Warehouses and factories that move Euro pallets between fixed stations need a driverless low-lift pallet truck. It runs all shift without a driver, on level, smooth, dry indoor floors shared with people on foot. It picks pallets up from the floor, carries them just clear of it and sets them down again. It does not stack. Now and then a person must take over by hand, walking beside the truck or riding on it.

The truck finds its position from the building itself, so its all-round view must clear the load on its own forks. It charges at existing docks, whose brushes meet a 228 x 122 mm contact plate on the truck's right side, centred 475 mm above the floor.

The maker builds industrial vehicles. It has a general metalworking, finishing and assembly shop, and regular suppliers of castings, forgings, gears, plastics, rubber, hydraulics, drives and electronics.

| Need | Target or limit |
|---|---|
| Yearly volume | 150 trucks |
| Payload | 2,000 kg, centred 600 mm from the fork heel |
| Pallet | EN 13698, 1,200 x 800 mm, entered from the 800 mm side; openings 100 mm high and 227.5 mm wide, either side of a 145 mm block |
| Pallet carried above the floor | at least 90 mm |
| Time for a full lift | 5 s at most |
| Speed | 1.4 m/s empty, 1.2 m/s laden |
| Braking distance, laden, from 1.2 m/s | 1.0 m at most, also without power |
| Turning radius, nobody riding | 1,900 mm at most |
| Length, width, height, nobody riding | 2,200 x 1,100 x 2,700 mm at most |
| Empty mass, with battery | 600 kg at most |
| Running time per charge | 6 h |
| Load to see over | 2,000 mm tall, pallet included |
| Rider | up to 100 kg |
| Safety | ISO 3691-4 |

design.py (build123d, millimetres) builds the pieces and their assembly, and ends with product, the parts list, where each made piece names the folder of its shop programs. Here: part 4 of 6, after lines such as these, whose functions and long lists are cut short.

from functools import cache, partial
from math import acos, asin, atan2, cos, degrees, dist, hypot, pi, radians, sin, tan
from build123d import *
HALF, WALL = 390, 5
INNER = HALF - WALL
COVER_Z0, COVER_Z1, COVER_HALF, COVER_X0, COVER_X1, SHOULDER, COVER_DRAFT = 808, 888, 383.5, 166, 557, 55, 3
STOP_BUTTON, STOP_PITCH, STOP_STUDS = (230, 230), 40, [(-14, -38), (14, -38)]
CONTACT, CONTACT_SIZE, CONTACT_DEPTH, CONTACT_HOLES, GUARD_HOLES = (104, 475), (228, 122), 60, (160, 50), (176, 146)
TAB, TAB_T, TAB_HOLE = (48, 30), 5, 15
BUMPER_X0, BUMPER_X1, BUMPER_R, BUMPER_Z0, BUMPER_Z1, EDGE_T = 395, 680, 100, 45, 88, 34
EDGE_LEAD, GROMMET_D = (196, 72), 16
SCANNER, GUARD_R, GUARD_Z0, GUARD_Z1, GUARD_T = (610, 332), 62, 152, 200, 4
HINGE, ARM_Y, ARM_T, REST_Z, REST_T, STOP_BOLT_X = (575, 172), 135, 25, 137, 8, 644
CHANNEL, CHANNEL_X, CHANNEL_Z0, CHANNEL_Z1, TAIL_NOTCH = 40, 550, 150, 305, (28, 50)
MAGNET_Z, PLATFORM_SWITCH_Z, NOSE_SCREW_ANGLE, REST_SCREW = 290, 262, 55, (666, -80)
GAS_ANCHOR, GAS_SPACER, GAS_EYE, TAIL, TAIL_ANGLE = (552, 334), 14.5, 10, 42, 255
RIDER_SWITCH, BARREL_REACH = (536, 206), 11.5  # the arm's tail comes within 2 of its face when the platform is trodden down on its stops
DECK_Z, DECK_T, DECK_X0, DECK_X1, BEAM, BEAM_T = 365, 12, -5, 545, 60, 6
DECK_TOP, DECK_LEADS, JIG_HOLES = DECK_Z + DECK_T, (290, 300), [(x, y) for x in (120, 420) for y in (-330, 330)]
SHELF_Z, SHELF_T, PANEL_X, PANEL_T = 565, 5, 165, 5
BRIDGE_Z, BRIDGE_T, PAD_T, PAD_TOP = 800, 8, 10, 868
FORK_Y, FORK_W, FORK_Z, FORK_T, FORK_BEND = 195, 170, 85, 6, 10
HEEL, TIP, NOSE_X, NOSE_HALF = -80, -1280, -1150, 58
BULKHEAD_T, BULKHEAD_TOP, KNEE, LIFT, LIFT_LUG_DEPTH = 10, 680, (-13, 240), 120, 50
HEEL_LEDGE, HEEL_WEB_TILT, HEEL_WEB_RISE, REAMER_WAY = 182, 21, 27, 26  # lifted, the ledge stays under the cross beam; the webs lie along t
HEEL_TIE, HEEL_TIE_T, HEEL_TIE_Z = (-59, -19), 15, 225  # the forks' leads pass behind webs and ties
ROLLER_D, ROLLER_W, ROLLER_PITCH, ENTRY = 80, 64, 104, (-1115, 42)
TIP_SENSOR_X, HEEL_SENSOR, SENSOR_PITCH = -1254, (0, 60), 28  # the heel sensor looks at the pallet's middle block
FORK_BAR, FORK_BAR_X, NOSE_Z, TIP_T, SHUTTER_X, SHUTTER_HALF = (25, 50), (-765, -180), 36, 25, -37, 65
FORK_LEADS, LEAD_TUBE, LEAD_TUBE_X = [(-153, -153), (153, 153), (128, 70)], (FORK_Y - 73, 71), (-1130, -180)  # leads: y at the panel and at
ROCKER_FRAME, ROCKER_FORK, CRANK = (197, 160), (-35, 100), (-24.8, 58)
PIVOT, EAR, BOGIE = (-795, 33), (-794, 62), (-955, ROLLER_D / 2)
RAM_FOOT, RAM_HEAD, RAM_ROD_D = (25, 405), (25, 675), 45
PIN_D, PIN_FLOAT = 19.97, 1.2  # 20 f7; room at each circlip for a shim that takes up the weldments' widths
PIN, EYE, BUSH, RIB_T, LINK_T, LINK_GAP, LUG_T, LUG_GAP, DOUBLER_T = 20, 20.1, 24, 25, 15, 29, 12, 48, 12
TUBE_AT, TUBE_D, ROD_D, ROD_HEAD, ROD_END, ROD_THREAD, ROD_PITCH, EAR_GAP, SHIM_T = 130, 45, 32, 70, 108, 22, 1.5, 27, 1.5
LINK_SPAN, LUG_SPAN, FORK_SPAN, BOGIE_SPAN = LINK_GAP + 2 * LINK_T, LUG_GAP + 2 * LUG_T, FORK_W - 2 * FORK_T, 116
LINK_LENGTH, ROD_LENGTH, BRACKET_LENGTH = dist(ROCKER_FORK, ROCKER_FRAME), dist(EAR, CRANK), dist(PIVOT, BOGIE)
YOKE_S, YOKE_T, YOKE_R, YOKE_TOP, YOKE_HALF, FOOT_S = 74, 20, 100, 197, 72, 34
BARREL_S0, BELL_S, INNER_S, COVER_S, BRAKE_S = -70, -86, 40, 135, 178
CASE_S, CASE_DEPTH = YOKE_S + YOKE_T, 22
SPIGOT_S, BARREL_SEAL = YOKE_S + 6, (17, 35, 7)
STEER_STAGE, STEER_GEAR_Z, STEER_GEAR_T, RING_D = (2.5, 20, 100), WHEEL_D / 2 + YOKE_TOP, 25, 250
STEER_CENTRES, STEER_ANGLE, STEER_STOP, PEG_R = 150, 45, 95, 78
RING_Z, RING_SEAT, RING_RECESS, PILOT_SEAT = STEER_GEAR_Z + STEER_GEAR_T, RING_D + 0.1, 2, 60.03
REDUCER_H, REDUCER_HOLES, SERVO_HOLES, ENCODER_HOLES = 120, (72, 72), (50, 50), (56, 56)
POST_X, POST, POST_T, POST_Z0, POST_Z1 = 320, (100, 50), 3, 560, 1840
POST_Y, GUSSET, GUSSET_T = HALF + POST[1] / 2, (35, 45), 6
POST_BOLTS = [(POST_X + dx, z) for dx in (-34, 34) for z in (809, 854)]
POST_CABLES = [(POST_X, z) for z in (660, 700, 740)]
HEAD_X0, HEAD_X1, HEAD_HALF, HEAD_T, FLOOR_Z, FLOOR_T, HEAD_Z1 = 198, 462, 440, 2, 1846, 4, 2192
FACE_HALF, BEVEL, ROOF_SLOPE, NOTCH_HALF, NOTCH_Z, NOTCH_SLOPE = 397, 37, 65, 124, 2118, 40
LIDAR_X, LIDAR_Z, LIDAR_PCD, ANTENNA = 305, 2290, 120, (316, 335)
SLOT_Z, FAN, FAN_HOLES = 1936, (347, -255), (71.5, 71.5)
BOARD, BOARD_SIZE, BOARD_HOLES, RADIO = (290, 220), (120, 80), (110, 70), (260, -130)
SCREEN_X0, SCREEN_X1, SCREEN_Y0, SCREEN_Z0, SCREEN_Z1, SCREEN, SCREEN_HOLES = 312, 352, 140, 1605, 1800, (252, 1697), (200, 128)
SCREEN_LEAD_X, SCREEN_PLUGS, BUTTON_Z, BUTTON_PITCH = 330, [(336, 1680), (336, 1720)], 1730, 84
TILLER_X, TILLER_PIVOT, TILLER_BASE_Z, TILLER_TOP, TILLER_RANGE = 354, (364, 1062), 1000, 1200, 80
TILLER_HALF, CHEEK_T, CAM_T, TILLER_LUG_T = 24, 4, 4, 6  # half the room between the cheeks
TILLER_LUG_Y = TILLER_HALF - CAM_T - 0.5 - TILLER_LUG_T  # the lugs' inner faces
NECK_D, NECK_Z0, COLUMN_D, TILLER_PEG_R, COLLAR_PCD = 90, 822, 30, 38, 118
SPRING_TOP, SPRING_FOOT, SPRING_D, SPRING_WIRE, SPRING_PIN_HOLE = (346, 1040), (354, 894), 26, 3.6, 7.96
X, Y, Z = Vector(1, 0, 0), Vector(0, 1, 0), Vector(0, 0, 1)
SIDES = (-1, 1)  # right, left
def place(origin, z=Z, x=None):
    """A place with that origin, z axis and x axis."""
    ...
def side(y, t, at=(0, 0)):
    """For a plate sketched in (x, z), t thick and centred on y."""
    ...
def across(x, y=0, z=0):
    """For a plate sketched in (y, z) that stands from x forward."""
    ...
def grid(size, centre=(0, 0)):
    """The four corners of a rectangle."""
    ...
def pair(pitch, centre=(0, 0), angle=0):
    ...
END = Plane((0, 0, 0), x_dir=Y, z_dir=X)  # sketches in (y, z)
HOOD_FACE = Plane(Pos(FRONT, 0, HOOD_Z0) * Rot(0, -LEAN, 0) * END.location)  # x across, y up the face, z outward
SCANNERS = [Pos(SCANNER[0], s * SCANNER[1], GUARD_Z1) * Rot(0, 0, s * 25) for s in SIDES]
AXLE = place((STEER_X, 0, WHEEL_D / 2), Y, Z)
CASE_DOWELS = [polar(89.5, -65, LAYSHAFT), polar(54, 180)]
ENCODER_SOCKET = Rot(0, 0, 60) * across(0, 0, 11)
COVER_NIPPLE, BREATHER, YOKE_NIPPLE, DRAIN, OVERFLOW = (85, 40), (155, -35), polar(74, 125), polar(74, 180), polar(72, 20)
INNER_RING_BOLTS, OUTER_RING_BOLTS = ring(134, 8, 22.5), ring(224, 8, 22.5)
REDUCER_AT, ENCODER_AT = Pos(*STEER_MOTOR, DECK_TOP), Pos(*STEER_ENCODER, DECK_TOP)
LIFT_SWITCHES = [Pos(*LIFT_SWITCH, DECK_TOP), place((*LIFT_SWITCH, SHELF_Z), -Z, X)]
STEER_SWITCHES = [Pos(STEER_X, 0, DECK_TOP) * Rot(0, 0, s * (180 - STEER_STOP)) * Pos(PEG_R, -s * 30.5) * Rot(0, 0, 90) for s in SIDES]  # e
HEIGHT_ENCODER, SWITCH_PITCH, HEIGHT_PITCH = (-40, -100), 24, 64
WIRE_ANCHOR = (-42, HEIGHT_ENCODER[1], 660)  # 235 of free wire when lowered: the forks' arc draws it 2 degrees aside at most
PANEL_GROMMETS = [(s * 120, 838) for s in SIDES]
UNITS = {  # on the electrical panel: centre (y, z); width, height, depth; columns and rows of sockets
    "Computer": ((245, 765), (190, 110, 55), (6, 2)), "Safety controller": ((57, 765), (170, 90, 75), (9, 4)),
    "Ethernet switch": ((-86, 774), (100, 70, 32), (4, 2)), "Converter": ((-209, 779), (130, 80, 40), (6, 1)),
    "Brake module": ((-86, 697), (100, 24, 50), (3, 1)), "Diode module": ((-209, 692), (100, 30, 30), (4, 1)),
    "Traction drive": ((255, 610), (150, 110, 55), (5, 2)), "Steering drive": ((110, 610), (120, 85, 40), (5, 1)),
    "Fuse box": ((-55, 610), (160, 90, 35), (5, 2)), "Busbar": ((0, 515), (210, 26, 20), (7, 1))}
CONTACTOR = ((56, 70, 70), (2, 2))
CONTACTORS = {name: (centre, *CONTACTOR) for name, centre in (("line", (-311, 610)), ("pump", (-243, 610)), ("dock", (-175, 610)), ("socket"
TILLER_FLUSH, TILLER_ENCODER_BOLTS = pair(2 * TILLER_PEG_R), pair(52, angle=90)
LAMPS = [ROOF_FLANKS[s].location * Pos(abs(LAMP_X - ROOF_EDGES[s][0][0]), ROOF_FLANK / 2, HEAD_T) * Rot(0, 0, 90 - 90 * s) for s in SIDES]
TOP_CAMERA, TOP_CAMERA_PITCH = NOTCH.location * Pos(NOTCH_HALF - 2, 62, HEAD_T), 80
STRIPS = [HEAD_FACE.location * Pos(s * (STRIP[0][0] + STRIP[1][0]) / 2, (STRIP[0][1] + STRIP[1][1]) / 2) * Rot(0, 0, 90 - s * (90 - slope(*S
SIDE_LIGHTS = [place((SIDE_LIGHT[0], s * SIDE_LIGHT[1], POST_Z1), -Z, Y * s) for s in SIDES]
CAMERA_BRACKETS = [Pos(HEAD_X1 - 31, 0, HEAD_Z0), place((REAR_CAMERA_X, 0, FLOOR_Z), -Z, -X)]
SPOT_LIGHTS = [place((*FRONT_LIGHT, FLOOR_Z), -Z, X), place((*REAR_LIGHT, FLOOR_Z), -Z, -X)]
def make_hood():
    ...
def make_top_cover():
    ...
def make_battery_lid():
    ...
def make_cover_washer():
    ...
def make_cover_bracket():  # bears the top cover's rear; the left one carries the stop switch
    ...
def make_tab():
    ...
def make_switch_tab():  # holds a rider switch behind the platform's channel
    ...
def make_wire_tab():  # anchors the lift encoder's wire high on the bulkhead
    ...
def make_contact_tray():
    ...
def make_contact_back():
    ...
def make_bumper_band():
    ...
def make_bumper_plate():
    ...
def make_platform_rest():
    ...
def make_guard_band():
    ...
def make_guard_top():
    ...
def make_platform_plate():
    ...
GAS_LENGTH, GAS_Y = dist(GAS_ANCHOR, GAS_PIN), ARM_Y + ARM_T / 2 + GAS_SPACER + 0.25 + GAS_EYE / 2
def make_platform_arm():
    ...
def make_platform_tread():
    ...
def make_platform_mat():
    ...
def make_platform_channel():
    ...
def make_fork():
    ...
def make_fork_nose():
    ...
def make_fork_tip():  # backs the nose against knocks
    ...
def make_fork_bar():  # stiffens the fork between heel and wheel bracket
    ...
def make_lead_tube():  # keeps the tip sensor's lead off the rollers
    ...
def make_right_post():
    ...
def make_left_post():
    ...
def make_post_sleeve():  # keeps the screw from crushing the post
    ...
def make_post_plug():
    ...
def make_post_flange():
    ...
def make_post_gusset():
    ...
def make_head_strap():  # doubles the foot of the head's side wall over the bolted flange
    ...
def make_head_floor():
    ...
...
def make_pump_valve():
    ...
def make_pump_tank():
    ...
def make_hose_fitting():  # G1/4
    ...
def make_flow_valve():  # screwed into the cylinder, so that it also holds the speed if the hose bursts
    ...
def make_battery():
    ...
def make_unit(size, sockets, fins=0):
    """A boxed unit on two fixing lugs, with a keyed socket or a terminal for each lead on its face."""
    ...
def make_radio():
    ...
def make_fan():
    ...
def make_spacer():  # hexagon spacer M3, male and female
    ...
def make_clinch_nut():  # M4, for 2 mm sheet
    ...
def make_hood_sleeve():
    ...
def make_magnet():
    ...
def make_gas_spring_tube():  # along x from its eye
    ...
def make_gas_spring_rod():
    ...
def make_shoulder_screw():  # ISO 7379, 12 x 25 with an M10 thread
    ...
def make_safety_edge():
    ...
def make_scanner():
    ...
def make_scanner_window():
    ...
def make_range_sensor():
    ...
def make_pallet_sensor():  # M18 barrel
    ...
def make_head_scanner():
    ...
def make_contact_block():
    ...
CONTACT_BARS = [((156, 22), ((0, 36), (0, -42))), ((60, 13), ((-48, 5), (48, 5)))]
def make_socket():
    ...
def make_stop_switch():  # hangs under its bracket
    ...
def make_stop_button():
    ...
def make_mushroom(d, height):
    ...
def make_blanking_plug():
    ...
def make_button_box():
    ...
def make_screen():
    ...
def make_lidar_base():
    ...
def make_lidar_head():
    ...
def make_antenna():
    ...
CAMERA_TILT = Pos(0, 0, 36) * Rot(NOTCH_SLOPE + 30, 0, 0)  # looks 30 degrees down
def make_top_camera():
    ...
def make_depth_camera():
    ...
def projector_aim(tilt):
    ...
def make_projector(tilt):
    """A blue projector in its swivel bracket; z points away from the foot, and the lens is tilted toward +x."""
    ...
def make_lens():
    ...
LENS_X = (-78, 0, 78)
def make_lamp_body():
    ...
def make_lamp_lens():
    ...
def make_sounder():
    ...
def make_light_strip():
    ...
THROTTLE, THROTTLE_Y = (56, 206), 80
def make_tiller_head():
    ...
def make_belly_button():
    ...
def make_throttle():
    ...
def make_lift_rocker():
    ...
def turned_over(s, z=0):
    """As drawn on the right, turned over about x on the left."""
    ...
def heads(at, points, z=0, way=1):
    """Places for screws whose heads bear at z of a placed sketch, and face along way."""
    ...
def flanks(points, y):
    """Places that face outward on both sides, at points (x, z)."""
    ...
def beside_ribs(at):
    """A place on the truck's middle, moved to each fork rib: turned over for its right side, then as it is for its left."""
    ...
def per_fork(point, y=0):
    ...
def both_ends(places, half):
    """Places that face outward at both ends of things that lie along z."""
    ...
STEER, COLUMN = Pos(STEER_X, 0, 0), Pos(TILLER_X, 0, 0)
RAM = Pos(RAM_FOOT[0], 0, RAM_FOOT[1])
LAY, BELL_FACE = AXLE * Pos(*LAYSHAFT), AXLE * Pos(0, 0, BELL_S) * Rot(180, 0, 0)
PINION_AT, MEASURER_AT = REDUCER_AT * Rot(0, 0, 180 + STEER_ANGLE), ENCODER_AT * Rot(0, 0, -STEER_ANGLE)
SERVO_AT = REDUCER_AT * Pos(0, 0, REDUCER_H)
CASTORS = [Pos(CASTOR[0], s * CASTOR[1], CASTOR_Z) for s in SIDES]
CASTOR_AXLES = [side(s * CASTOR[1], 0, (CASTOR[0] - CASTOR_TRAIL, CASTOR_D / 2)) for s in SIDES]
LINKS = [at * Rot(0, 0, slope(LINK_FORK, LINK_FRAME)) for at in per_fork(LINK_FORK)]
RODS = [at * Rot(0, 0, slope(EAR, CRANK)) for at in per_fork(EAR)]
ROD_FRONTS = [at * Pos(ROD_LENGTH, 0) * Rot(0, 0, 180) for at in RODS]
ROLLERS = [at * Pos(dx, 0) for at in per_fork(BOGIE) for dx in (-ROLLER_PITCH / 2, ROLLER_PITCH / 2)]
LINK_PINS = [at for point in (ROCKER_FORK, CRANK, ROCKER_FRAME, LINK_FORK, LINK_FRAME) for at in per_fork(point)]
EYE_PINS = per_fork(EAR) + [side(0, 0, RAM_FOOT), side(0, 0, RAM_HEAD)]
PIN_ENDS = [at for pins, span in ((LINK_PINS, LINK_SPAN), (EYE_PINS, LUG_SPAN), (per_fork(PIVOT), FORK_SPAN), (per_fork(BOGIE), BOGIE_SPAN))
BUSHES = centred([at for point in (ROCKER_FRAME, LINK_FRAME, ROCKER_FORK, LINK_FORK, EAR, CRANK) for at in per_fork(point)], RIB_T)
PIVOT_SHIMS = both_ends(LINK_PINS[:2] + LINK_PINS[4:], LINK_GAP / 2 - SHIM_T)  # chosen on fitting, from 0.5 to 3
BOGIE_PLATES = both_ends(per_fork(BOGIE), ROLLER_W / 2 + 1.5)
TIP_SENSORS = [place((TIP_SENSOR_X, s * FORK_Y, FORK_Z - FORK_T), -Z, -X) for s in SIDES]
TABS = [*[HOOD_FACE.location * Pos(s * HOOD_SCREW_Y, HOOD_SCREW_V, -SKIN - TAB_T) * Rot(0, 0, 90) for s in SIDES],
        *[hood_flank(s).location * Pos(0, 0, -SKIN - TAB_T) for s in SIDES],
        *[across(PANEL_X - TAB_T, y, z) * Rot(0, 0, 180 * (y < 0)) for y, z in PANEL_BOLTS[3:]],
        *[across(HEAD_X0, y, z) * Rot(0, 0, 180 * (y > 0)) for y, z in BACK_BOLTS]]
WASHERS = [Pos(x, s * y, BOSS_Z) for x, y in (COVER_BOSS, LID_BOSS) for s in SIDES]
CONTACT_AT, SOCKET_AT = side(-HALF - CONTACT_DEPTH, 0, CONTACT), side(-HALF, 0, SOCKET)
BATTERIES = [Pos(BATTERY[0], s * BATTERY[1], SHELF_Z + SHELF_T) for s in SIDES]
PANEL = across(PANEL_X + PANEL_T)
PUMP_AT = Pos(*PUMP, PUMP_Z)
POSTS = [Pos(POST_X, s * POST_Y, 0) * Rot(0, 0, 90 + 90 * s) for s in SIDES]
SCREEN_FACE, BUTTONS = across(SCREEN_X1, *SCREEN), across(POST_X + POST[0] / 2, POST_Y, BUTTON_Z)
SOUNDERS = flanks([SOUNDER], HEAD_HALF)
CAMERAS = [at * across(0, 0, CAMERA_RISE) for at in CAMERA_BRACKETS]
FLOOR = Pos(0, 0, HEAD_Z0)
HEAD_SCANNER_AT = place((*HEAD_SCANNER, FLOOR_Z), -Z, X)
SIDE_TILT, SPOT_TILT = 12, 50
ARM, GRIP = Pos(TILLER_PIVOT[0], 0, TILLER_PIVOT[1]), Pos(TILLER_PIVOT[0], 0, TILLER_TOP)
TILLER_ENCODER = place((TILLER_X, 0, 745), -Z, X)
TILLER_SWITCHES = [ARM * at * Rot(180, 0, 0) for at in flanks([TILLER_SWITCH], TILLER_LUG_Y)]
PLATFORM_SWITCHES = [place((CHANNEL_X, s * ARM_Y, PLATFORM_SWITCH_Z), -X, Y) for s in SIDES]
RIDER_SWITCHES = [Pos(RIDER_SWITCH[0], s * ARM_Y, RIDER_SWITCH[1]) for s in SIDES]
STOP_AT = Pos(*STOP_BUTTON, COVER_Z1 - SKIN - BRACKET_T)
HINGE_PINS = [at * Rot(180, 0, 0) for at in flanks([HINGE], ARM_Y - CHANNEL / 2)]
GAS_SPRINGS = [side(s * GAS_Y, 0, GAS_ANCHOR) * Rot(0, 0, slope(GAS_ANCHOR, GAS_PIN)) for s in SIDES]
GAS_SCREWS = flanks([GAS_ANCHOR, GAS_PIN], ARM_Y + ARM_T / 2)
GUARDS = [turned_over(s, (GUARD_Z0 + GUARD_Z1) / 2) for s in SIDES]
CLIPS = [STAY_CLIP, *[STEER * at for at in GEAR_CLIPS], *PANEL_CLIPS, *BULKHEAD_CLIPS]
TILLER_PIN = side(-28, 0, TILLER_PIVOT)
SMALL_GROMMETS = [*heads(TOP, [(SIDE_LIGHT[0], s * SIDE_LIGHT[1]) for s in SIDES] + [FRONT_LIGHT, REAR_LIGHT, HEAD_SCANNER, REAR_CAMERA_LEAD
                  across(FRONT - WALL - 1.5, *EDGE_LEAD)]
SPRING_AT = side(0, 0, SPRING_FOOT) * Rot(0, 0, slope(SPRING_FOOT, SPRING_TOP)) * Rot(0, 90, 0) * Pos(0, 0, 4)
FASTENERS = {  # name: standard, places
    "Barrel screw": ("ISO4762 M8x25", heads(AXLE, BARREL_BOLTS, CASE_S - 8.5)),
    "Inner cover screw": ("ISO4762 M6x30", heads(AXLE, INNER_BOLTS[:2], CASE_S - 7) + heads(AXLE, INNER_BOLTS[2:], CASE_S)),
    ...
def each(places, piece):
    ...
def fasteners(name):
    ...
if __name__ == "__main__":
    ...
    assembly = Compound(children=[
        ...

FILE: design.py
        *each([Pos(CHANNEL_X, s * ARM_Y) * Rot(0, 0, -90) for s in SIDES], make_platform_channel()),  # Platform channel
        *each(TABS, make_tab()),  # Tab

        *each(RIDER_SWITCHES, make_switch_tab()),  # Switch tab
        make_bumper_band(),  # Bumper band-1
        Pos(0, 0, BUMPER_Z1) * make_bumper_plate(),  # Bumper plate-1
        make_platform_rest(),  # Platform rest-1
        make_safety_edge(),  # Bumper edge-1
        # Drive unit
        AXLE * Pos(0, 0, YOKE_S) * make_yoke(),  # Yoke-1
        STEER * Pos(0, 0, STEER_GEAR_Z) * make_yoke_foot(),  # Yoke foot-1
        AXLE * Pos(0, 0, INNER_S) * make_inner_cover(),  # Inner cover-1
        AXLE * Pos(0, 0, CASE_S) * make_gear_cover(),  # Gear cover-1
        *each(heads(AXLE, CASE_DOWELS, CASE_S - 12), make_dowel(6, 20)),  # Case dowel
        AXLE * make_motor_barrel(),  # Motor barrel-1
        AXLE * make_end_bell(),  # End bell-1
        AXLE * make_stator(),  # Traction stator-1
        AXLE * tube_part(24, 52, -54, 38),  # Traction rotor-1
        AXLE * make_motor_shaft(),  # Motor shaft-1
        *each([AXLE * Pos(0, 0, z) for z in MOTOR_BEARINGS], make_inner_ring("6203")),  # Motor bearing inner
        *each([AXLE * Pos(0, 0, z) for z in MOTOR_BEARINGS], make_outer_ring("6203")),  # Motor bearing outer
        *each([AXLE * Pos(4.5, 0, z) for z in MOTOR_KEYS], make_key(5, 14)),  # Motor key
        *each([AXLE * Pos(0, 0, z) for z in MOTOR_CLIPS], make_circlip(14.3, 18.7, 1, 0.8)),  # Motor circlip
        AXLE * Pos(0, 0, GEAR_S) * make_motor_pinion(),  # Motor pinion-1
        AXLE * tube_part(15, 26.2, CASE_S + 24, CASE_S + 31),  # Motor seal-1
        AXLE * tube_part(BARREL_SEAL[0], BARREL_SEAL[1] + 0.2, SPIGOT_S - BARREL_SEAL[2], SPIGOT_S),  # Barrel seal-1
        AXLE * Pos(0, 0, COVER_S) * make_brake(),  # Brake-1
        AXLE * Pos(0, 0, COVER_S) * make_brake_rotor(),  # Brake rotor-1
        AXLE * make_brake_switch(),  # Brake switch-1
        BELL_FACE * make_motor_encoder(),  # Motor encoder-1
        BELL_FACE * ENCODER_SOCKET * make_encoder_plug(),  # Encoder plug-1
        BELL_FACE * make_encoder_hub(12, 22, 2, 26),  # Motor encoder hub-1
        LAY * make_layshaft(),  # Layshaft-1
        LAY * Pos(0, 0, GEAR_S) * make_first_gear(),  # First gear-1
        LAY * Pos(6.5, 0, LAY_KEY) * make_key(6, 20),  # Layshaft key-1
        LAY * Pos(0, 0, LAY_BEARINGS[0]) * make_inner_ring("NUP204"),  # Pinion bearing inner-1
        LAY * Pos(0, 0, LAY_BEARINGS[0]) * make_outer_ring("NUP204"),  # Pinion bearing outer-1
        LAY * Pos(0, 0, LAY_BEARINGS[1]) * make_inner_ring("6204"),  # Layshaft bearing inner-1
        LAY * Pos(0, 0, LAY_BEARINGS[1]) * make_outer_ring("6204"),  # Layshaft bearing outer-1
        AXLE * make_wheel_hub(),  # Wheel hub-1
        AXLE * make_tyre(),  # Tyre-1
        AXLE * Pos(0, 0, WHEEL_GEAR_S) * make_wheel_gear(),  # Wheel gear-1
        AXLE * make_hub_spacer(),  # Hub spacer-1
        AXLE * make_barrel_spacer(),  # Barrel spacer-1
        *each([AXLE * Pos(0, 0, z) for z in WHEEL_BEARINGS], make_inner_ring("61822")),  # Wheel bearing inner
        *each([AXLE * Pos(0, 0, z) for z in WHEEL_BEARINGS], make_outer_ring("61822")),  # Wheel bearing outer
        AXLE * Pos(0, 0, WHEEL_BEARINGS[0] - 2.5) * make_circlip(107.2, 115.2, 2.5),  # Barrel circlip-1
        AXLE * Pos(0, 0, WHEEL_BEARINGS[0] - 2.5) * make_circlip(134.8, 142.8, 2.5),  # Hub circlip-1
        AXLE * tube_part(150, 170.4, INNER_S, INNER_S + 8),  # Hub seal-1
        *each([AXLE * Pos(*COVER_NIPPLE, COVER_S), AXLE * Pos(*YOKE_NIPPLE, CASE_S)], make_grease_nipple()),  # Grease nipple
        AXLE * Pos(*BREATHER, COVER_S) * make_breather(),  # Breather-1
        AXLE * Pos(*DRAIN, CASE_S) * make_drain_plug(),  # Drain plug-1
        BELL_FACE * make_motor_socket(),  # Motor socket-1
        BELL_FACE * make_motor_plug(),  # Motor plug-1
        # Steering and castors
        STEER * Pos(0, 0, STEER_GEAR_Z) * make_steering_gear(),  # Steering gear-1
        STEER * Pos(0, 0, RING_Z) * make_slewing_inner(),  # Slewing ring inner-1
        STEER * Pos(0, 0, RING_Z) * make_slewing_outer(),  # Slewing ring outer-1
        STEER * Pos(-PEG_R, 0, RING_Z + 27) * tube_part(12.5, 18, 0, 18),  # Stop sleeve-1
        REDUCER_AT * make_reducer(),  # Steering reducer-1
        PINION_AT * make_reducer_output(),  # Reducer output-1
        REDUCER_AT * make_reducer_input(),  # Reducer input-1
        SERVO_AT * make_servo(),  # Steering motor-1
        SERVO_AT * make_servo_rotor(),  # Steering rotor-1
        PINION_AT * Pos(0, 0, PINION_Z0) * make_steering_pinion(),  # Steering pinion-1
        PINION_AT * Pos(6.5, 0, PINION_Z0 + 3) * make_key(6, 20),  # Pinion key-1
        PINION_AT * tube_part(6.4, 26, PINION_Z0 - 2.5, PINION_Z0),  # Pinion washer-1
        ENCODER_AT * make_steering_encoder(),  # Steering encoder-1
        MEASURER_AT * make_encoder_shaft(),  # Encoder shaft-1
        MEASURER_AT * Pos(0, 0, PINION_Z0 + 4) * make_encoder_pinion(),  # Encoder pinion-1
        *each(STEER_SWITCHES, make_switch()),  # Steering switch
        *each(LIFT_SWITCHES, make_switch()),  # Limit switch
        *each(CASTORS, make_castor_plate()),  # Castor plate
        *each(CASTORS, make_castor_fork()),  # Castor swivel
        *each(CASTOR_AXLES, make_castor_wheel()),  # Castor wheel
        # Fork frame
        across(HEEL) * make_bulkhead(),  # Bulkhead-1
        *each([Pos(0, s * FORK_Y, FORK_Z - FORK_T) for s in SIDES], make_fork()),  # Fork
        *each([Pos(0, s * FORK_Y) for s in SIDES], make_fork_nose()),  # Fork nose
        *each([side(s * FORK_Y + k * (FORK_SPAN - DOUBLER_T) / 2, DOUBLER_T) for s in SIDES for k in SIDES], make_fork_doubler()),  # Fork doubler
        *each([side(s * FORK_Y, RIB_T) for s in SIDES], make_fork_rib()),  # Fork rib
        *each(beside_ribs(Pos(ROCKER_FORK[0], 0, ROCKER_FORK[1]) * Rot(0, -HEEL_WEB_TILT, 0) * Pos(0, 0, HEEL_WEB_RISE + RIB_T / 2)), make_heel_web()),  # Heel web
        *each(beside_ribs(Pos(0, 0, HEEL_TIE_Z)), make_heel_tie()),  # Heel tie
        *each([side(s * (LUG_SPAN - LUG_T) / 2, LUG_T) for s in SIDES], make_lift_lug()),  # Lift lug
        across(SHUTTER_X) * make_shutter(),  # Shutter-1
        Pos(*WIRE_ANCHOR) * make_wire_tab(),  # Wire tab-1
        *each([across(0, s * FORK_Y + k * (FORK_SPAN / 2 - DOUBLER_T - FORK_BAR[0] / 2), FORK_Z - FORK_T - FORK_BAR[1] / 2) for s in SIDES for k in SIDES], make_fork_bar()),  # Fork bar
        *each([Pos(0, s * FORK_Y, NOSE_Z) for s in SIDES], make_fork_tip()),  # Fork tip
        *each([across(0, s * LEAD_TUBE[0], LEAD_TUBE[1]) for s in SIDES], make_lead_tube()),  # Lead tube
        *each(per_fork(ENTRY), make_entry_axle()),  # Entry axle
        *each(per_fork(ENTRY), make_entry_roller()),  # Entry roller
        *each(TIP_SENSORS, make_range_sensor()),  # Range sensor
        across(HEEL + BULKHEAD_T, *HEEL_SENSOR) * make_pallet_sensor(),  # Pallet sensor-1
        # Lift linkage
        *each([side(s * FORK_Y + k * (LINK_SPAN - LINK_T) / 2, LINK_T) for s in SIDES for k in SIDES], make_rocker_plate()),  # Rocker plate
        side(0, 0, TUBE) * make_torque_tube(),  # Torque tube-1
        *each(both_ends(LINKS, LINK_GAP / 2), make_link_plate()),  # Link plate
        *each([at * Pos(LINK_LENGTH / 2, 0) for at in LINKS], make_link_tie()),  # Link tie
        *each(RODS, make_push_rod()),  # Push rod
        *each(ROD_FRONTS, make_rod_screw()),  # Rod screw
        *each([at * Rot(0, 0, BRACKET_TILT) for at in per_fork(PIVOT)], make_wheel_bracket()),  # Wheel bracket
        *each(BOGIE_PLATES, make_bogie_plate()),  # Bogie plate
        *each(ROLLERS, make_roller_axle()),  # Roller axle
        *each(ROLLERS, make_load_roller()),  # Load roller
        *each(both_ends(ROLLERS, ROLLER_W / 2 - 14), make_inner_ring("6204")),  # Roller bearing inner
        *each(both_ends(ROLLERS, ROLLER_W / 2 - 14), make_outer_ring("6204")),  # Roller bearing outer
        *each(both_ends(ROLLERS, ROLLER_W / 2), tube_part(20.1, 28, 0, 1.5)),  # Roller shim
        *each(LINK_PINS, make_link_pin()),  # Link pin
        *each(EYE_PINS, make_eye_pin()),  # Eye pin
        *each(per_fork(PIVOT), make_bracket_shaft()),  # Bracket shaft
        *each(per_fork(BOGIE), make_bogie_pin()),  # Bogie pin
        *each(PIN_ENDS, tube_part(20.1, 25, 0, 1)),  # Circlip shim
        *each([at * Pos(0, 0, PIN_FLOAT) for at in PIN_ENDS], make_circlip(19, 24.2, 1.2, 1)),  # Pin circlip
        *each(BUSHES, tube_part(PIN + 0.04, BUSH + 0.06, 0, RIB_T)),  # Pivot bush
        *each(both_ends(per_fork(PIVOT), FORK_SPAN / 2 - DOUBLER_T), tube_part(PIN + 0.04, BUSH + 0.06, 0, DOUBLER_T)),  # Shaft bush
        *each(PIVOT_SHIMS, tube_part(20.1, 28, 0, SHIM_T)),  # Pivot shim
        *each(BOGIE_PLATES, tube_part(PIN + 0.04, BUSH + 0.06, 0, 8)),  # Bogie bush
        # Hydraulics
        RAM * make_cylinder_base(),  # Cylinder base-1
        RAM * make_cylinder_tube(),  # Cylinder tube-1
        RAM * make_gland(),  # Cylinder gland-1
        RAM * make_piston_rod(),  # Piston rod-1
        RAM * Pos(0, 0, RAM_FLOOR) * make_piston(),  # Piston-1
        RAM * Pos(0, 0, RAM_FLOOR + SEAL_GROOVE) * tube_part(42, 51, 0.2, 4),  # Piston seal-1
        RAM * Pos(0, 0, RAM_FLOOR + GUIDE_GROOVE + 0.1) * make_circlip(46.9, RAM_BORE - 0.06, 4),  # Guide ring-1
        RAM * tube_part(RAM_ROD_D, 53.2, WIPER_Z, WIPER_Z + 7),  # Wiper-1
        RAM * Pos(0, 0, RAM_FLOOR + PISTON_T - 2.2) * Torus(14.8, 1),  # Piston O-ring-1
        RAM * across(PORT_X, 0, RAM_PORT) * make_flow_valve(),  # Flow valve-1
        RAM * across(PORT_X + FLOW_VALVE_L, 0, RAM_PORT) * make_hose_fitting(),  # Hose fitting-1
        PUMP_AT * make_pump_block(),  # Pump block-1
        PUMP_AT * make_pump_motor(),  # Pump motor-1
        PUMP_AT * make_pump_tank(),  # Oil tank-1
        PUMP_AT * make_pump_valve(),  # Lowering valve-1
        Pos(*HEIGHT_ENCODER, DECK_TOP) * make_height_encoder(),  # Lift encoder-1
        # Supply and control
        *each(BATTERIES, make_battery()),  # Battery
        across(PANEL_X) * make_electrical_panel(),  # Electrical panel-1
        *each(heads(PANEL, PANEL_GROMMETS), tube_part(19, 24.5, -PANEL_T - 2, 2)),  # Grommet
        *each(flanks(POST_CABLES, INNER - PAD_T - 1), tube_part(22, 25.5, 0, 20)),  # Post grommet
        *each([Pos(DECK_LEADS[0], s * DECK_LEADS[1], DECK_Z) for s in SIDES], tube_part(39, 44.6, -2, DECK_T + 2)),  # Deck grommet
        side(-HALF, 0, CONTACT) * tube_part(39, 44.6, -WALL - 2, 2),  # Wall grommet-1
        *each(SMALL_GROMMETS, tube_part(13, GROMMET_D + 0.5, 0, 8)),  # Small grommet
        PANEL * Pos(*UNITS["Computer"][0]) * make_unit(*UNITS["Computer"][1:], 16),  # Computer-1
        PANEL * Pos(*UNITS["Safety controller"][0]) * make_unit(*UNITS["Safety controller"][1:]),  # Safety controller-1
        PANEL * Pos(*UNITS["Ethernet switch"][0]) * make_unit(*UNITS["Ethernet switch"][1:]),  # Ethernet switch-1
        PANEL * Pos(*UNITS["Converter"][0]) * make_unit(*UNITS["Converter"][1:], 10),  # Converter-1
        PANEL * Pos(*UNITS["Traction drive"][0]) * make_unit(*UNITS["Traction drive"][1:], 12),  # Traction drive-1
        PANEL * Pos(*UNITS["Steering drive"][0]) * make_unit(*UNITS["Steering drive"][1:], 9),  # Steering drive-1
        PANEL * Pos(*UNITS["Fuse box"][0]) * make_unit(*UNITS["Fuse box"][1:]),  # Fuse box-1
        PANEL * Pos(*UNITS["Busbar"][0]) * make_unit(*UNITS["Busbar"][1:]),  # Busbar-1
        PANEL * Pos(*UNITS["Brake module"][0]) * make_unit(*UNITS["Brake module"][1:]),  # Brake module-1
        PANEL * Pos(*UNITS["Diode module"][0]) * make_unit(*UNITS["Diode module"][1:]),  # Diode module-1
        *each(heads(PANEL, [centre for centre, *_ in CONTACTORS.values()]), make_unit(*CONTACTOR)),  # Contactor
        CLIPS[0] * make_clip(20),  # Bundle clip-1
        CLIPS[1] * make_clip(12),  # Motor lead clip-1
        *each(CLIPS[2:], make_clip(6)),  # Lead clip
        CONTACT_AT * Rot(180, 0, 0) * make_contact_tray(),  # Contact guard-1
        side(-HALF, 0, CONTACT) * make_contact_back(),  # Contact guard back-1
        CONTACT_AT * make_contact_block(),  # Contact block-1
        *each(heads(CONTACT_AT, CONTACT_BARS[0][1]), box_part(CONTACT_BARS[0][0], 12, 16, 3)),  # Charging bar
        *each(heads(CONTACT_AT, CONTACT_BARS[1][1]), box_part(CONTACT_BARS[1][0], 12, 16, 3)),  # Pilot bar
        SOCKET_AT * make_socket(),  # Charging socket-1
        SOCKET_AT * box_part((78, 76), 3, 8, 4),  # Socket lid-1
        *each(GUARDS, make_guard_band()),  # Scanner guard
        *each([turned_over(s, GUARD_Z1 + GUARD_T / 2) for s in SIDES], make_guard_top()),  # Scanner guard top
        *each(SCANNERS, make_scanner()),  # Safety scanner
        *each(SCANNERS, make_scanner_window()),  # Scanner window
        # Posts and head
        POSTS[0] * make_right_post(),  # Right post-1
        POSTS[1] * make_left_post(),  # Left post-1
        *each(flanks(POST_BOLTS, HALF + POST_T), make_post_sleeve()),  # Post sleeve
        *each([at * Pos(0, 0, POST_Z0) for at in POSTS], make_post_plug()),  # Post plug
        *each([turned_over(-s, (POST_Z1 + FLOOR_Z) / 2) * Pos(0, 0, (POST_Z1 - FLOOR_Z) / 2) for s in SIDES], make_post_flange()),  # Post flange
        *each([side(s * POST_Y, GUSSET_T, (POST_X + POST[0] / 2, POST_Z1)) for s in SIDES], make_post_gusset()),  # Post gusset
        place((SCREEN_X1, (HALF + SCREEN_Y0) / 2, (SCREEN_Z0 + SCREEN_Z1) / 2), -X, -Y) * make_screen_housing(),  # Screen housing-1
        across(SCREEN_X0 - 2, (HALF + SCREEN_Y0) / 2, (SCREEN_Z0 + SCREEN_Z1) / 2) * make_screen_back(),  # Screen back-1
        place((SCREEN_LEAD_X, HALF, SCREEN[1]), Y, X) * tube_part(11, 14.4, -4, POST_T + 1),  # Screen grommet-1
        *each(heads(SCREEN_FACE, grid(SCREEN_HOLES)), make_clinch_nut()),  # Screen nut
        *each([side(SCREEN_Y0, 0, c) for c in SCREEN_PLUGS], make_blanking_plug()),  # Blanking plug
        SCREEN_FACE * make_screen(),  # Screen-1
        SCREEN_FACE * box_part((156, 92), 5, 6),  # Screen glass-1
        BUTTONS * make_button_box(),  # Post button box-1
        BUTTONS * Pos(0, 14, 8) * make_mushroom(30, 18),  # Post stop button-1
        BUTTONS * Pos(0, -22) * tube_part(0, 18, 8, 13),  # Power button-1
        Pos(0, 0, FLOOR_Z) * make_head_floor(),  # Head floor-1
        make_head_shell(),  # Head shell-1
        *each([side(s * (HEAD_HALF + FLOOR_T / 2), FLOOR_T) for s in SIDES], make_head_strap()),  # Head strap
        make_head_face(),  # Head face-1
        *each([side(s * (NOTCH_HALF + 1), HEAD_T) for s in SIDES], make_notch_cheek()),  # Notch cheek
        across(HEAD_X0 - HEAD_T) * make_head_back(),  # Head back-1
        Pos(LIDAR_X, 0, HEAD_Z1) * make_lidar_stem(),  # Lidar stem-1
        Pos(LIDAR_X, 0, LIDAR_Z - 6) * make_lidar_seat(),  # Lidar seat-1
        Pos(LIDAR_X, 0, LIDAR_Z) * make_lidar_base(),  # Lidar base-1
        Pos(LIDAR_X, 0, LIDAR_Z) * make_lidar_head(),  # Navigation lidar-1
        *each([Pos(ANTENNA[0], s * ANTENNA[1], HEAD_Z1) for s in SIDES], make_antenna()),  # Antenna
        TOP_CAMERA * make_top_camera(),  # Obstacle camera-1
        TOP_CAMERA * CAMERA_TILT * box_part((140, 32), 23, 25, 8),  # Camera window-1
        *each(CAMERA_BRACKETS, make_camera_bracket()),  # Camera bracket
        *each(CAMERAS, make_depth_camera()),  # Depth camera
        HEAD_SCANNER_AT * make_head_scanner(),  # Overhead sensor-1
        *each(SIDE_LIGHTS, make_projector(SIDE_TILT)),  # Line projector
        *each([at * projector_aim(SIDE_TILT) for at in SIDE_LIGHTS], make_lens()),  # Line projector lens
        *each(SPOT_LIGHTS, make_projector(SPOT_TILT)),  # Spot projector
        *each([at * projector_aim(SPOT_TILT) for at in SPOT_LIGHTS], make_lens()),  # Spot projector lens
        *each(LAMPS, make_lamp_body()),  # Lamp cluster
        *each([h for at in LAMPS for h in heads(at, pair(40, (LENS_X[0], 0), 90))], make_lamp_lens()),  # Amber lens
        *each([h for at in LAMPS for h in heads(at, pair(40, (LENS_X[1], 0), 90))], make_lamp_lens()),  # Red lens
        *each([h for at in LAMPS for h in heads(at, pair(40, (LENS_X[2], 0), 90))], make_lamp_lens()),  # White lens
        *each(SOUNDERS, make_sounder()),  # Sounder
        *each(STRIPS, make_light_strip()),  # Light strip
        FLOOR * Pos(*FAN) * make_fan(),  # Head fan-1
        FLOOR * Pos(*RADIO) * make_radio(),  # Radio-1
        *each(heads(FLOOR, grid(BOARD_HOLES, BOARD)), make_spacer()),  # Board spacer
        FLOOR * Pos(*BOARD, 10) * make_light_board(),  # Light board-1
        # Covers and platform
        make_hood(),  # Hood-1
        *each([at * Pos(0, 0, TAB_T) for at in TABS[:4]], make_hood_sleeve()),  # Hood sleeve
        make_top_cover(),  # Top cover-1
        make_battery_lid(),  # Battery lid-1
        *each(WASHERS, make_cover_washer()),  # Cover washer
        *each([Pos(0, s * STOP_BUTTON[1]) for s in SIDES], make_cover_bracket()),  # Cover bracket
        STOP_AT * make_stop_switch(),  # Stop switch-1
        STOP_AT * Pos(0, 0, 18) * make_stop_button(),  # Stop button-1
        HOOD_FACE.location * Pos(0, 0, -3) * make_platform_plate(),  # Platform plate-1
        *each([side(s * ARM_Y, ARM_T) for s in SIDES], make_platform_arm()),  # Platform arm
        HOOD_FACE.location * Pos(0, 0, -26) * make_platform_tread(),  # Platform tread-1
        HOOD_FACE.location * Pos(0, 0, -29) * make_platform_mat(),  # Platform mat-1
        *each(HINGE_PINS, make_clevis_pin(CHANNEL)),  # Platform pin
        *each(both_ends([side(s * ARM_Y, 0, HINGE) for s in SIDES], ARM_T / 2 + 0.3), tube_part(12.2, 22, 0, 2)),  # Platform washer

        *each([across(CHANNEL_X + 5, s * ARM_Y, MAGNET_Z) for s in SIDES], make_magnet()),  # Platform magnet
        *each(PLATFORM_SWITCHES, make_barrel_switch(BARREL_REACH, 19)),  # Platform switch
        *each(RIDER_SWITCHES, make_barrel_switch(BARREL_REACH, 19)),  # Rider switch
        *each(GAS_SPRINGS, make_gas_spring_tube()),  # Gas spring tube
        *each([at * Pos(GAS_LENGTH, 0) * Rot(0, 0, 180) for at in GAS_SPRINGS], make_gas_spring_rod()),  # Gas spring rod
        *each(GAS_SCREWS, tube_part(12.2, 18, 0, GAS_SPACER)),  # Eye spacer
        *each(GAS_SCREWS, make_shoulder_screw()),  # Shoulder screw
        *each([at * Pos(0, 0, -span - 1.6) for at, span in ((HINGE_PINS[0], CHANNEL), (HINGE_PINS[1], CHANNEL), (TILLER_PIN, 56))], make_circlip(11.5, 15, 1, 0.4)),  # Hinge circlip
        # Tiller
        COLUMN * make_tiller_housing(),  # Tiller housing-1
        *each([COLUMN * Pos(0, 0, NECK_Z0 - 2), TILLER_ENCODER], make_flanged_bush()),  # Tiller bush
        COLUMN * make_tiller_column(),  # Tiller column-1
        COLUMN * Pos(0, 0, 741.3) * make_circlip(28.6, 35.6, 1.5, 1.2),  # Tiller circlip-1
        TILLER_ENCODER * make_ring_encoder(62, 32, 38.2, TILLER_ENCODER_BOLTS, 44),  # Tiller encoder-1
        TILLER_ENCODER * make_encoder_hub(COLUMN_D - 0.05, 38, 8, 40),  # Tiller encoder hub-1
        COLUMN * Pos(0, 0, COVER_Z1) * make_tiller_collar(),  # Tiller collar-1
        COLUMN * Pos(0, 0, TILLER_BASE_Z) * make_tiller_base(),  # Tiller base-1
        side(0, LUG_T, (TILLER_X + NECK_D / 2, TILLER_BASE_Z)) * make_tiller_gusset(),  # Tiller gusset-1
        *each([side(s * (TILLER_LUG_Y + TILLER_LUG_T / 2), TILLER_LUG_T, TILLER_PIVOT) for s in SIDES], make_tiller_lug()),  # Tiller lug
        *each(TILLER_SWITCHES, make_barrel_switch(TILLER_LUG_T - 0.5, 9.5)),  # Tiller switch
        *each([side(s * (TILLER_HALF + CHEEK_T / 2), CHEEK_T, TILLER_PIVOT) for s in SIDES], make_tiller_cheek()),  # Tiller cheek
        side(CAM_T / 2 - TILLER_HALF, CAM_T, TILLER_PIVOT) * make_drive_cam(),  # Drive cam-1
        side(TILLER_HALF - CAM_T / 2, CAM_T, TILLER_PIVOT) * make_park_cam(),  # Park cam-1
        ARM * make_tiller_front(),  # Tiller front-1
        ARM * across(-28) * make_tiller_back(),  # Tiller back-1
        TILLER_PIN * make_clevis_pin(56),  # Tiller pin-1
        side(0, 56, SPRING_TOP) * make_dowel(8, 56),  # Spring top pin-1
        side(0, 80, SPRING_FOOT) * make_dowel(8, 80),  # Spring foot pin-1
        SPRING_AT * make_tiller_spring(),  # Tiller spring-1
        GRIP * make_tiller_head(),  # Tiller head-1
        GRIP * make_belly_button(),  # Belly button-1
        GRIP * make_lift_rocker(),  # Lift button-1
        *each([GRIP * Pos(THROTTLE[0], s * THROTTLE_Y, THROTTLE[1]) for s in SIDES], make_throttle()),  # Throttle
        # Screws and nuts
        *fasteners("Barrel screw"),  # Barrel screw
        *fasteners("Inner cover screw"),  # Inner cover screw
        *fasteners("Gear cover screw"),  # Gear cover screw
        *fasteners("Bell screw"),  # Bell screw
        *fasteners("Brake screw"),  # Brake screw
        *fasteners("Motor socket screw"),  # Motor socket screw
        *fasteners("Motor encoder screw"),  # Motor encoder screw
        *fasteners("Wheel gear screw, thread lock"),  # Wheel gear screw, thread lock
        *fasteners("Tyre screw"),  # Tyre screw
        *fasteners("Yoke screw"),  # Yoke screw
        *fasteners("Inner ring screw"),  # Inner ring screw
        *fasteners("Peg screw"),  # Peg screw
        *fasteners("Outer ring screw"),  # Outer ring screw
        *fasteners("Reducer screw"),  # Reducer screw
        *fasteners("Servo screw"),  # Servo screw
        *fasteners("Pinion screw, thread lock"),  # Pinion screw, thread lock
        *fasteners("Set screw"),  # Set screw
        *fasteners("Hub set screw"),  # Hub set screw
        *fasteners("Encoder screw, thread lock"),  # Encoder screw, thread lock
        *fasteners("Switch screw"),  # Switch screw
        *fasteners("Castor screw, thread lock"),  # Castor screw, thread lock
        *fasteners("Entry roller screw, thread lock"),  # Entry roller screw, thread lock
        *fasteners("Sensor screw"),  # Sensor screw
        *fasteners("Rod nut"),  # Rod nut
        *fasteners("Pump screw, thread lock"),  # Pump screw, thread lock
        *fasteners("Power pack screw"),  # Power pack screw
        *fasteners("Battery screw, thread lock"),  # Battery screw, thread lock
        *fasteners("Panel screw"),  # Panel screw
        *fasteners("Unit screw, thread lock"),  # Unit screw, thread lock
        *fasteners("Contact screw"),  # Contact screw
        *fasteners("Contact guard screw"),  # Contact guard screw
        *fasteners("Socket screw"),  # Socket screw
        *fasteners("Scanner screw, thread lock"),  # Scanner screw, thread lock
        *fasteners("Guard screw"),  # Guard screw
        *fasteners("Guard nose screw"),  # Guard nose screw
        *fasteners("Clip screw"),  # Clip screw
        *fasteners("Cover bracket screw"),  # Cover bracket screw
        *fasteners("Stop switch screw"),  # Stop switch screw
        *fasteners("Rest screw"),  # Rest screw
        *fasteners("Stop bolt"),  # Stop bolt
        *fasteners("Stop nut"),  # Stop nut
        *fasteners("Post screw"),  # Post screw
        *fasteners("Plug screw"),  # Plug screw
        *fasteners("Head screw"),  # Head screw
        *fasteners("Head nut"),  # Head nut
        *fasteners("Side projector screw"),  # Side projector screw
        *fasteners("Floor screw, thread lock"),  # Floor screw, thread lock
        *fasteners("Bracket screw, thread lock"),  # Bracket screw, thread lock
        *fasteners("Camera screw"),  # Camera screw
        *fasteners("Top camera screw, thread lock"),  # Top camera screw, thread lock
        *fasteners("Lamp screw, thread lock"),  # Lamp screw, thread lock
        *fasteners("Sounder screw"),  # Sounder screw
        *fasteners("Strip stud"),  # Strip stud
        *fasteners("Strip nut"),  # Strip nut
        *fasteners("Antenna nut"),  # Antenna nut
        *fasteners("Lidar screw"),  # Lidar screw
        *fasteners("Fan screw"),  # Fan screw
        *fasteners("Radio screw"),  # Radio screw
        *fasteners("Board screw"),  # Board screw
        *fasteners("Back screw"),  # Back screw
        *fasteners("Screen screw"),  # Screen screw
        *fasteners("Button screw"),  # Button screw
        *fasteners("Tiller stop screw"),  # Tiller stop screw
        *fasteners("Tiller housing screw"),  # Tiller housing screw
        *fasteners("Tiller peg screw"),  # Tiller peg screw
        *fasteners("Tiller encoder screw"),  # Tiller encoder screw
        *fasteners("Grip screw"),  # Grip screw
        *fasteners("Collar screw"),  # Collar screw
        *fasteners("Cover screw"),  # Cover screw
        *fasteners("Hood screw"),  # Hood screw
    ])

    # ======== The product

    def n(name, *numbers):
        """Copies of a piece by their numbers; all copies of a fastener if none is given."""
        return [f"{name}-{k}" for k in numbers or range(1, len(FASTENERS[name][1]) + 1)]

    def upto(name, count):
        return n(name, *range(1, count + 1))

    def one(*names):
        return [f"{name}-1" for name in names]

    def made(material, finish, *names, **more):
        return {name: {"folder": name.lower().replace(" ", "_"), "material": material, "finish": finish, **more} for name in names}

    def buy(what, finish, grams, **more):
        return {"bought": what, "finish": finish, "grams": grams, **more}

    def tapped(m, points, z0, z1, on=Plane.XY, male=False, pitch=None):
        ends = lambda p, z: [round(v, 3) for v in on.from_local_coords((*p[:2], z))]
        return [{"male": male, "d": m, "pitch": pitch or PITCH[m], "from": ends(p, z0), "to": ends(p, z1)} for p in points]

    MID = [(0, 0)]
    BLACK, YELLOW, DARK, ZINC = "#1d1e22 paint", "#f2c400 plastic", "#17181a plastic", "zinc steel"
    S235, S355, ALLOY, ALU = "mild steel S235", "structural steel S355", "alloy steel 42CrMo4", "aluminium 6061-T6"
    TRACTION = "frameless servo motor 48 V 1500 W, 4.8 N m rated, 14 N m peak, 3000 rpm"
    BRAKE = "spring-applied brake 24 V 32 W 14 N m, in two stages of 8 and 6, with latching hand release and two-channel release switch"
    MOTOR_ENCODER, MOTOR_PLUG = "two-channel safety encoder, hollow shaft 12, with keyed M12 plug", "keyed motor connector 3 x 50 A, IP67: flange socket with gasket, and angled plug"
    SLEWING, REDUCER = "sealed four-point slewing ring bearing 104 x 250 x 30", "planetary reducer size 80, 40:1"
    SERVO, ANGLE = "servo motor 48 V 400 W, 1.27 N m rated, 3.8 N m peak, 3000 rpm, with encoder", "two-channel multiturn absolute safety encoder"
    CASTOR_UNIT, PACK = "sprung swivel castor 100, polyurethane, 300 kg, preload 800 N", "hydraulic gear pump unit with motor 48 V 1500 W, 4.5 l/min, tank, check, lowering and 150 bar relief valves, and two-channel pressure sensor on the load side"
    BRUSH_PLATE, SOCKET_UNIT, SAFETY_SCANNER = "charging contact plate 60 V 100 A", "charging socket 80 A with pilot contacts and lid", "safety laser scanner 24 V, 275 degrees"
    HMI, BUTTON_UNIT, LIDAR = "touch screen 7 inch 24 V 8 W", "button box with emergency stop and on/off button", "navigation lidar 360 degrees, PoE 10 W"
    CAMERA, LINE, SPOT = "3D obstacle camera, PoE 6 W", "blue LED line projector 24 V 10 W", "blue LED spot projector 24 V 10 W"
    CLUSTER, STOP = "LED lamp cluster 24 V 8 W", "emergency battery disconnect switch 80 V 125 A, with two leading auxiliary contacts"
    TILLER_ANGLE, TILLER_HEAD = "hollow-shaft absolute encoder 30, two channels", "CAN tiller head with throttle, lift buttons and hard-wired two-channel belly switch"
    GAS_SPRING, WOUND_BUSH = "gas spring 8/19, 750 N, stroke 60, 205 between eyes, damped both ways", "filament-wound PTFE bush {}, 140 MPa oscillating"
    STEEL, RUBBER = dict(material="steel"), dict(material="rubber NBR")
    pieces = {
        **made(S355, BLACK, "Deck", "Frame rib", "Cylinder lug", "Bulkhead", "Fork", "Fork doubler", "Fork rib", "Heel web", "Heel tie", "Lift lug", "Rocker plate", "Torque tube", "Link plate", "Link tie",
               "Yoke", "Yoke foot", "Cylinder base", "Tiller column", "Platform arm", "Fork bar"),
        **made(S235, BLACK, "Cross beam", "Castor post", "Castor pad", "Pump bracket", "Right wall", "Left wall", "Skirt", "Rear wall", "Post pad", "Battery shelf", "Tiller bridge", "Cover stay",
               "Lid stay", "Platform channel", "Tab", "Bumper band", "Bumper plate", "Fork nose", "Contact guard", "Contact guard back", "Scanner guard", "Scanner guard top",
               "Right post", "Left post", "Post sleeve", "Post plug", "Post flange", "Post gusset", "Screen housing", "Screen back", "Head floor", "Head shell", "Head face", "Notch cheek", "Head back",
               "Lidar stem", "Lidar seat", "Camera bracket", "Platform plate", "Platform tread", "Tiller base", "Tiller lug", "Tiller cheek", "Tiller front", "Tiller back",
               "Fork tip", "Lead tube", "Shutter", "Cable stay", "Gas spring lug", "Cover bracket", "Drive cam", "Park cam", "Wire tab", "Switch tab", "Head strap", "Tiller gusset"),
        **made(S355, BLACK, "Platform rest", threads=tapped(10, [(STOP_BOLT_X, s * ARM_Y) for s in SIDES], REST_Z, REST_Z - REST_T)),
        # Push rod and rod screw are quenched and tempered
        **made(ALLOY, BLACK, "Push rod", threads=tapped(ROD_THREAD, MID, ROD_LENGTH - ROD_END, ROD_LENGTH - ROD_END - 42, END, pitch=ROD_PITCH)),
        **made(ALLOY, BLACK, "Rod screw", threads=tapped(ROD_THREAD, MID, ROD_HEAD + 20, ROD_HEAD + 70, END, male=True, pitch=ROD_PITCH)),
        **made(S355, BLACK, "Cylinder tube", threads=tapped(54, MID, RAM_MOUTH - 10, RAM_MOUTH - 26, pitch=2)),
        **made("cast iron", "cast iron", "Cylinder gland", threads=tapped(54, MID, RAM_MOUTH - 24, RAM_MOUTH - 13, male=True, pitch=2)),
        **made("steel C45", "chrome", "Piston rod", threads=tapped(30, MID, RAM_FLOOR + 1, RAM_FLOOR + PISTON_T - 4, male=True, pitch=1.5)),
        **made("cast iron", "cast iron", "Piston", threads=tapped(30, MID, 1, PISTON_T - 3.5, pitch=1.5)),
        **made(ALLOY, BLACK, "Wheel bracket"),
        **made(S355, ZINC, "Bogie plate", "Entry axle"),
        **made(ALLOY, "blackened steel", "Link pin", "Eye pin", "Bracket shaft", "Bogie pin", "Roller axle", "Motor shaft"),
        **made("case-hardening steel 16MnCr5", "blackened steel", "Layshaft", "Motor pinion", "First gear", "Wheel gear", "Steering pinion"),
        **made("steel C45", "blackened steel", "Motor barrel", "Wheel hub", "Hub spacer", "Barrel spacer", "Steering gear"),
        **made(ALU, "aluminium", "Inner cover", "Gear cover", "End bell", "Tiller housing"),
        **made("aluminium 5052-H32", "aluminium", "Electrical panel"),
        **made("acetal (POM)", DARK, "Tiller collar", "Cover washer"),
        **made("acetal (POM)", "white plastic", "Entry roller", "Encoder pinion"),
        **made("ABS", YELLOW, "Hood", "Top cover", "Battery lid"),
        **made("rubber", "black rubber", "Platform mat"),
        **made("spring steel", "steel", "Tiller spring"),
        **made("FR4", "green plastic", "Light board"),
        **{name: {"bought": standard, "finish": "blackened steel" if name in ("Hood screw", "Cover screw", "Grip screw") else ZINC} for name, (standard, _) in FASTENERS.items()},
        "Rod nut": buy("thin nut ISO8675 M22x1.5", ZINC, 55, threads=tapped(ROD_THREAD, MID, 0, 11, pitch=ROD_PITCH), **STEEL),
        "Shoulder screw": buy("shoulder screw ISO7379 12x25, M10", "blackened steel", 48, threads=tapped(10, MID, 0, -16, male=True), **STEEL),
        **{f"{name} bearing {part}": {"bought": f"BEARING {size}"} for name, size in (("Motor", 6203), ("Layshaft", 6204), ("Roller", 6204)) for part in ("inner", "outer")},
        **{f"Wheel bearing {part}": buy("ball bearing 61822-2RS C3 110x140x16", "steel", grams, **STEEL) for part, grams in (("inner", 220), ("outer", 280))},
        **{f"Pinion bearing {part}": buy("cylindrical roller bearing NUP204 20x47x14", "steel", grams, **STEEL) for part, grams in (("inner", 35), ("outer", 85))},
        **{name: buy(f"{what} M10x1", ZINC, grams, threads=tapped(10, MID, 0, -length, male=True, pitch=1), **STEEL) for name, what, grams, length in (
            ("Grease nipple", "grease nipple DIN71412 A", 6, 5.5), ("Breather", "gear case breather", 12, 8), ("Drain plug", "sealing screw plug DIN908", 7, 8))},
        **{name: buy(f"rubber-lined P-clip DIN3016 {d}", ZINC, grams, **STEEL) for name, d, grams in (("Bundle clip", 20, 9), ("Motor lead clip", 12, 6), ("Lead clip", 6, 4))},
        "Case dowel": {"bought": "ISO2338 6x20"}, "Spring top pin": {"bought": "ISO2338 8x56"}, "Spring foot pin": {"bought": "ISO2338 8x80"},
        "Piston O-ring": {"bought": "ORING 27.5x2", **RUBBER},
        "Traction stator": buy(TRACTION, "copper", 2700), "Traction rotor": buy(TRACTION, "steel", 1100),
        "Brake": buy(BRAKE, ZINC, 2300), "Brake rotor": buy(BRAKE, "dark grey plastic", 190), "Brake switch": buy(BRAKE, DARK, 20),
        "Motor socket": buy(MOTOR_PLUG, ZINC, 60), "Motor plug": buy(MOTOR_PLUG, ZINC, 150), "Encoder plug": buy(MOTOR_ENCODER, DARK, 15),
        "Motor encoder": buy(MOTOR_ENCODER, DARK, 130), "Motor encoder hub": buy(MOTOR_ENCODER, "steel", 30, threads=tapped(4, [(0, 22)], 11, 6, END)),
        "Motor key": buy("parallel key DIN6885 5x5x14", "steel", 3, **STEEL), "Layshaft key": buy("parallel key DIN6885 6x6x20", "steel", 5, **STEEL),
        "Pinion key": buy("parallel key DIN6885 6x6x20", "steel", 5, **STEEL),
        **{name: buy(f"circlip {size}", "blackened steel", grams, material="spring steel", flexible=True) for name, size, grams in (
            ("Motor circlip", "DIN471 15", 0.7), ("Pin circlip", "DIN471 20", 1.3), ("Hinge circlip", "DIN471 12", 0.5), ("Tiller circlip", "DIN471 30", 3), ("Barrel circlip", "SW 110", 26), ("Hub circlip", "SB 140", 33))},
        **{name: buy("shim washer DIN988 20x28x1.5", "steel", 3, **STEEL) for name in ("Roller shim", "Pivot shim")}, "Circlip shim": buy("shim washer DIN988 20x25x1", "steel", 1.4, **STEEL),
        "Pinion washer": buy("shaft end washer 6.4x26x2.5", ZINC, 10, **STEEL), "Stop sleeve": buy("steel spacer sleeve 12.5x18x18", ZINC, 19, **STEEL),
        "Motor seal": buy("shaft seal 15x26x7", "black rubber", 5, **RUBBER), "Barrel seal": buy("shaft seal 17x35x7", "black rubber", 9, **RUBBER),
        "Hub seal": buy("shaft seal 150x170x8", "black rubber", 70, **RUBBER),
        "Piston seal": buy("hydraulic piston seal 50x42x4", "blue rubber", 3, **RUBBER), "Wiper": buy("rod wiper 45x53x7", "blue rubber", 5, **RUBBER),
        **{name: buy(f"cable grommet {d}", "black rubber", grams, **RUBBER) for name, d, grams in (("Grommet", 24, 3), ("Post grommet", 25, 4), ("Deck grommet", 44, 8), ("Wall grommet", 44, 5), ("Small grommet", 16, 1), ("Screen grommet", 14, 1))},
        "Blanking plug": buy("blanking plug 10", "black rubber", 1, **RUBBER),
        "Guide ring": buy("split piston guide ring 50x46.9x4", "#7a4a20 plastic", 2, material="PTFE", flexible=True),
        "Hood sleeve": buy("flanged compression limiter 5.2x6.8x3", ZINC, 1.2, **STEEL), "Screen nut": buy("self-clinching nut M4", ZINC, 0.8, threads=tapped(4, MID, -0.1, -4), **STEEL),
        "Tyre": buy("bolt-on tyre 230x75, polyurethane on a flanged steel rim, bore 180 H7", "#b5532a plastic", 3300),
        "Load roller": buy("load roller 80x64, polyurethane on a steel hub", "#b9b2a6 plastic", 750),
        "Slewing ring inner": buy(SLEWING, "steel", 3600, threads=tapped(12, [(-PEG_R, 0)], 27, 7)),
        "Slewing ring outer": buy(SLEWING, "steel", 4500, threads=tapped(10, OUTER_RING_BOLTS, 30, 3)),
        "Steering reducer": buy(REDUCER, "aluminium", 2000, threads=tapped(5, grid(SERVO_HOLES), REDUCER_H, REDUCER_H - 14)),
        "Reducer output": buy(REDUCER, "steel", 800, threads=tapped(6, MID, PINION_Z0 + 0.5, PINION_Z0 + 18)), "Reducer input": buy(REDUCER, "steel", 250),
        "Steering motor": buy(SERVO, BLACK, 1050), "Steering rotor": buy(SERVO, "steel", 400),
        "Steering encoder": buy(ANGLE, "aluminium", 350), "Encoder shaft": buy(ANGLE, "steel", 55),
        "Limit switch": buy("inductive limit switch 24 V, range 6 mm, sensing on top", "#e0a000 plastic", 45),
        "Steering switch": buy("inductive limit switch 24 V, range 6 mm, sensing at its end", "#e0a000 plastic", 45),
        **{name: buy("inductive safety switch M8x1 24 V, range 3 mm", "chrome", 14, threads=tapped(8, MID, 0, -BARREL_REACH, male=True, pitch=1)) for name in ("Platform switch", "Rider switch")},
        "Tiller switch": buy("short inductive switch M8x1 24 V, range 2 mm, with antivalent outputs", "chrome", 8, threads=tapped(8, MID, 0, 0.5 - TILLER_LUG_T, male=True, pitch=1)),
        "Castor plate": buy(CASTOR_UNIT, ZINC, 950), "Castor swivel": buy(CASTOR_UNIT, ZINC, 1500), "Castor wheel": buy(CASTOR_UNIT, "#b5532a plastic", 800),
        "Range sensor": buy("safety time-of-flight range sensor 24 V, two outputs", DARK, 60, threads=tapped(4, pair(SENSOR_PITCH, angle=90), 0, 10)),
        "Pallet sensor": buy("photoelectric sensor M18 24 V", "chrome", 50, threads=tapped(18, MID, 0, 1 - BULKHEAD_T, male=True, pitch=1)),
        "Lift encoder": buy("draw-wire encoder 500 mm", "aluminium", 200),
        **{name: buy(WOUND_BUSH.format(f"{PIN}x{BUSH}x{length}"), "dark grey plastic", grams, material="glass-fibre epoxy") for name, length, grams in (
            ("Pivot bush", RIB_T, 7), ("Shaft bush", DOUBLER_T, 3.3), ("Bogie bush", 8, 2.2))},
        "Tiller bush": buy("flanged bush 30x34x22", "bronze", 38, material="phosphor bronze"),
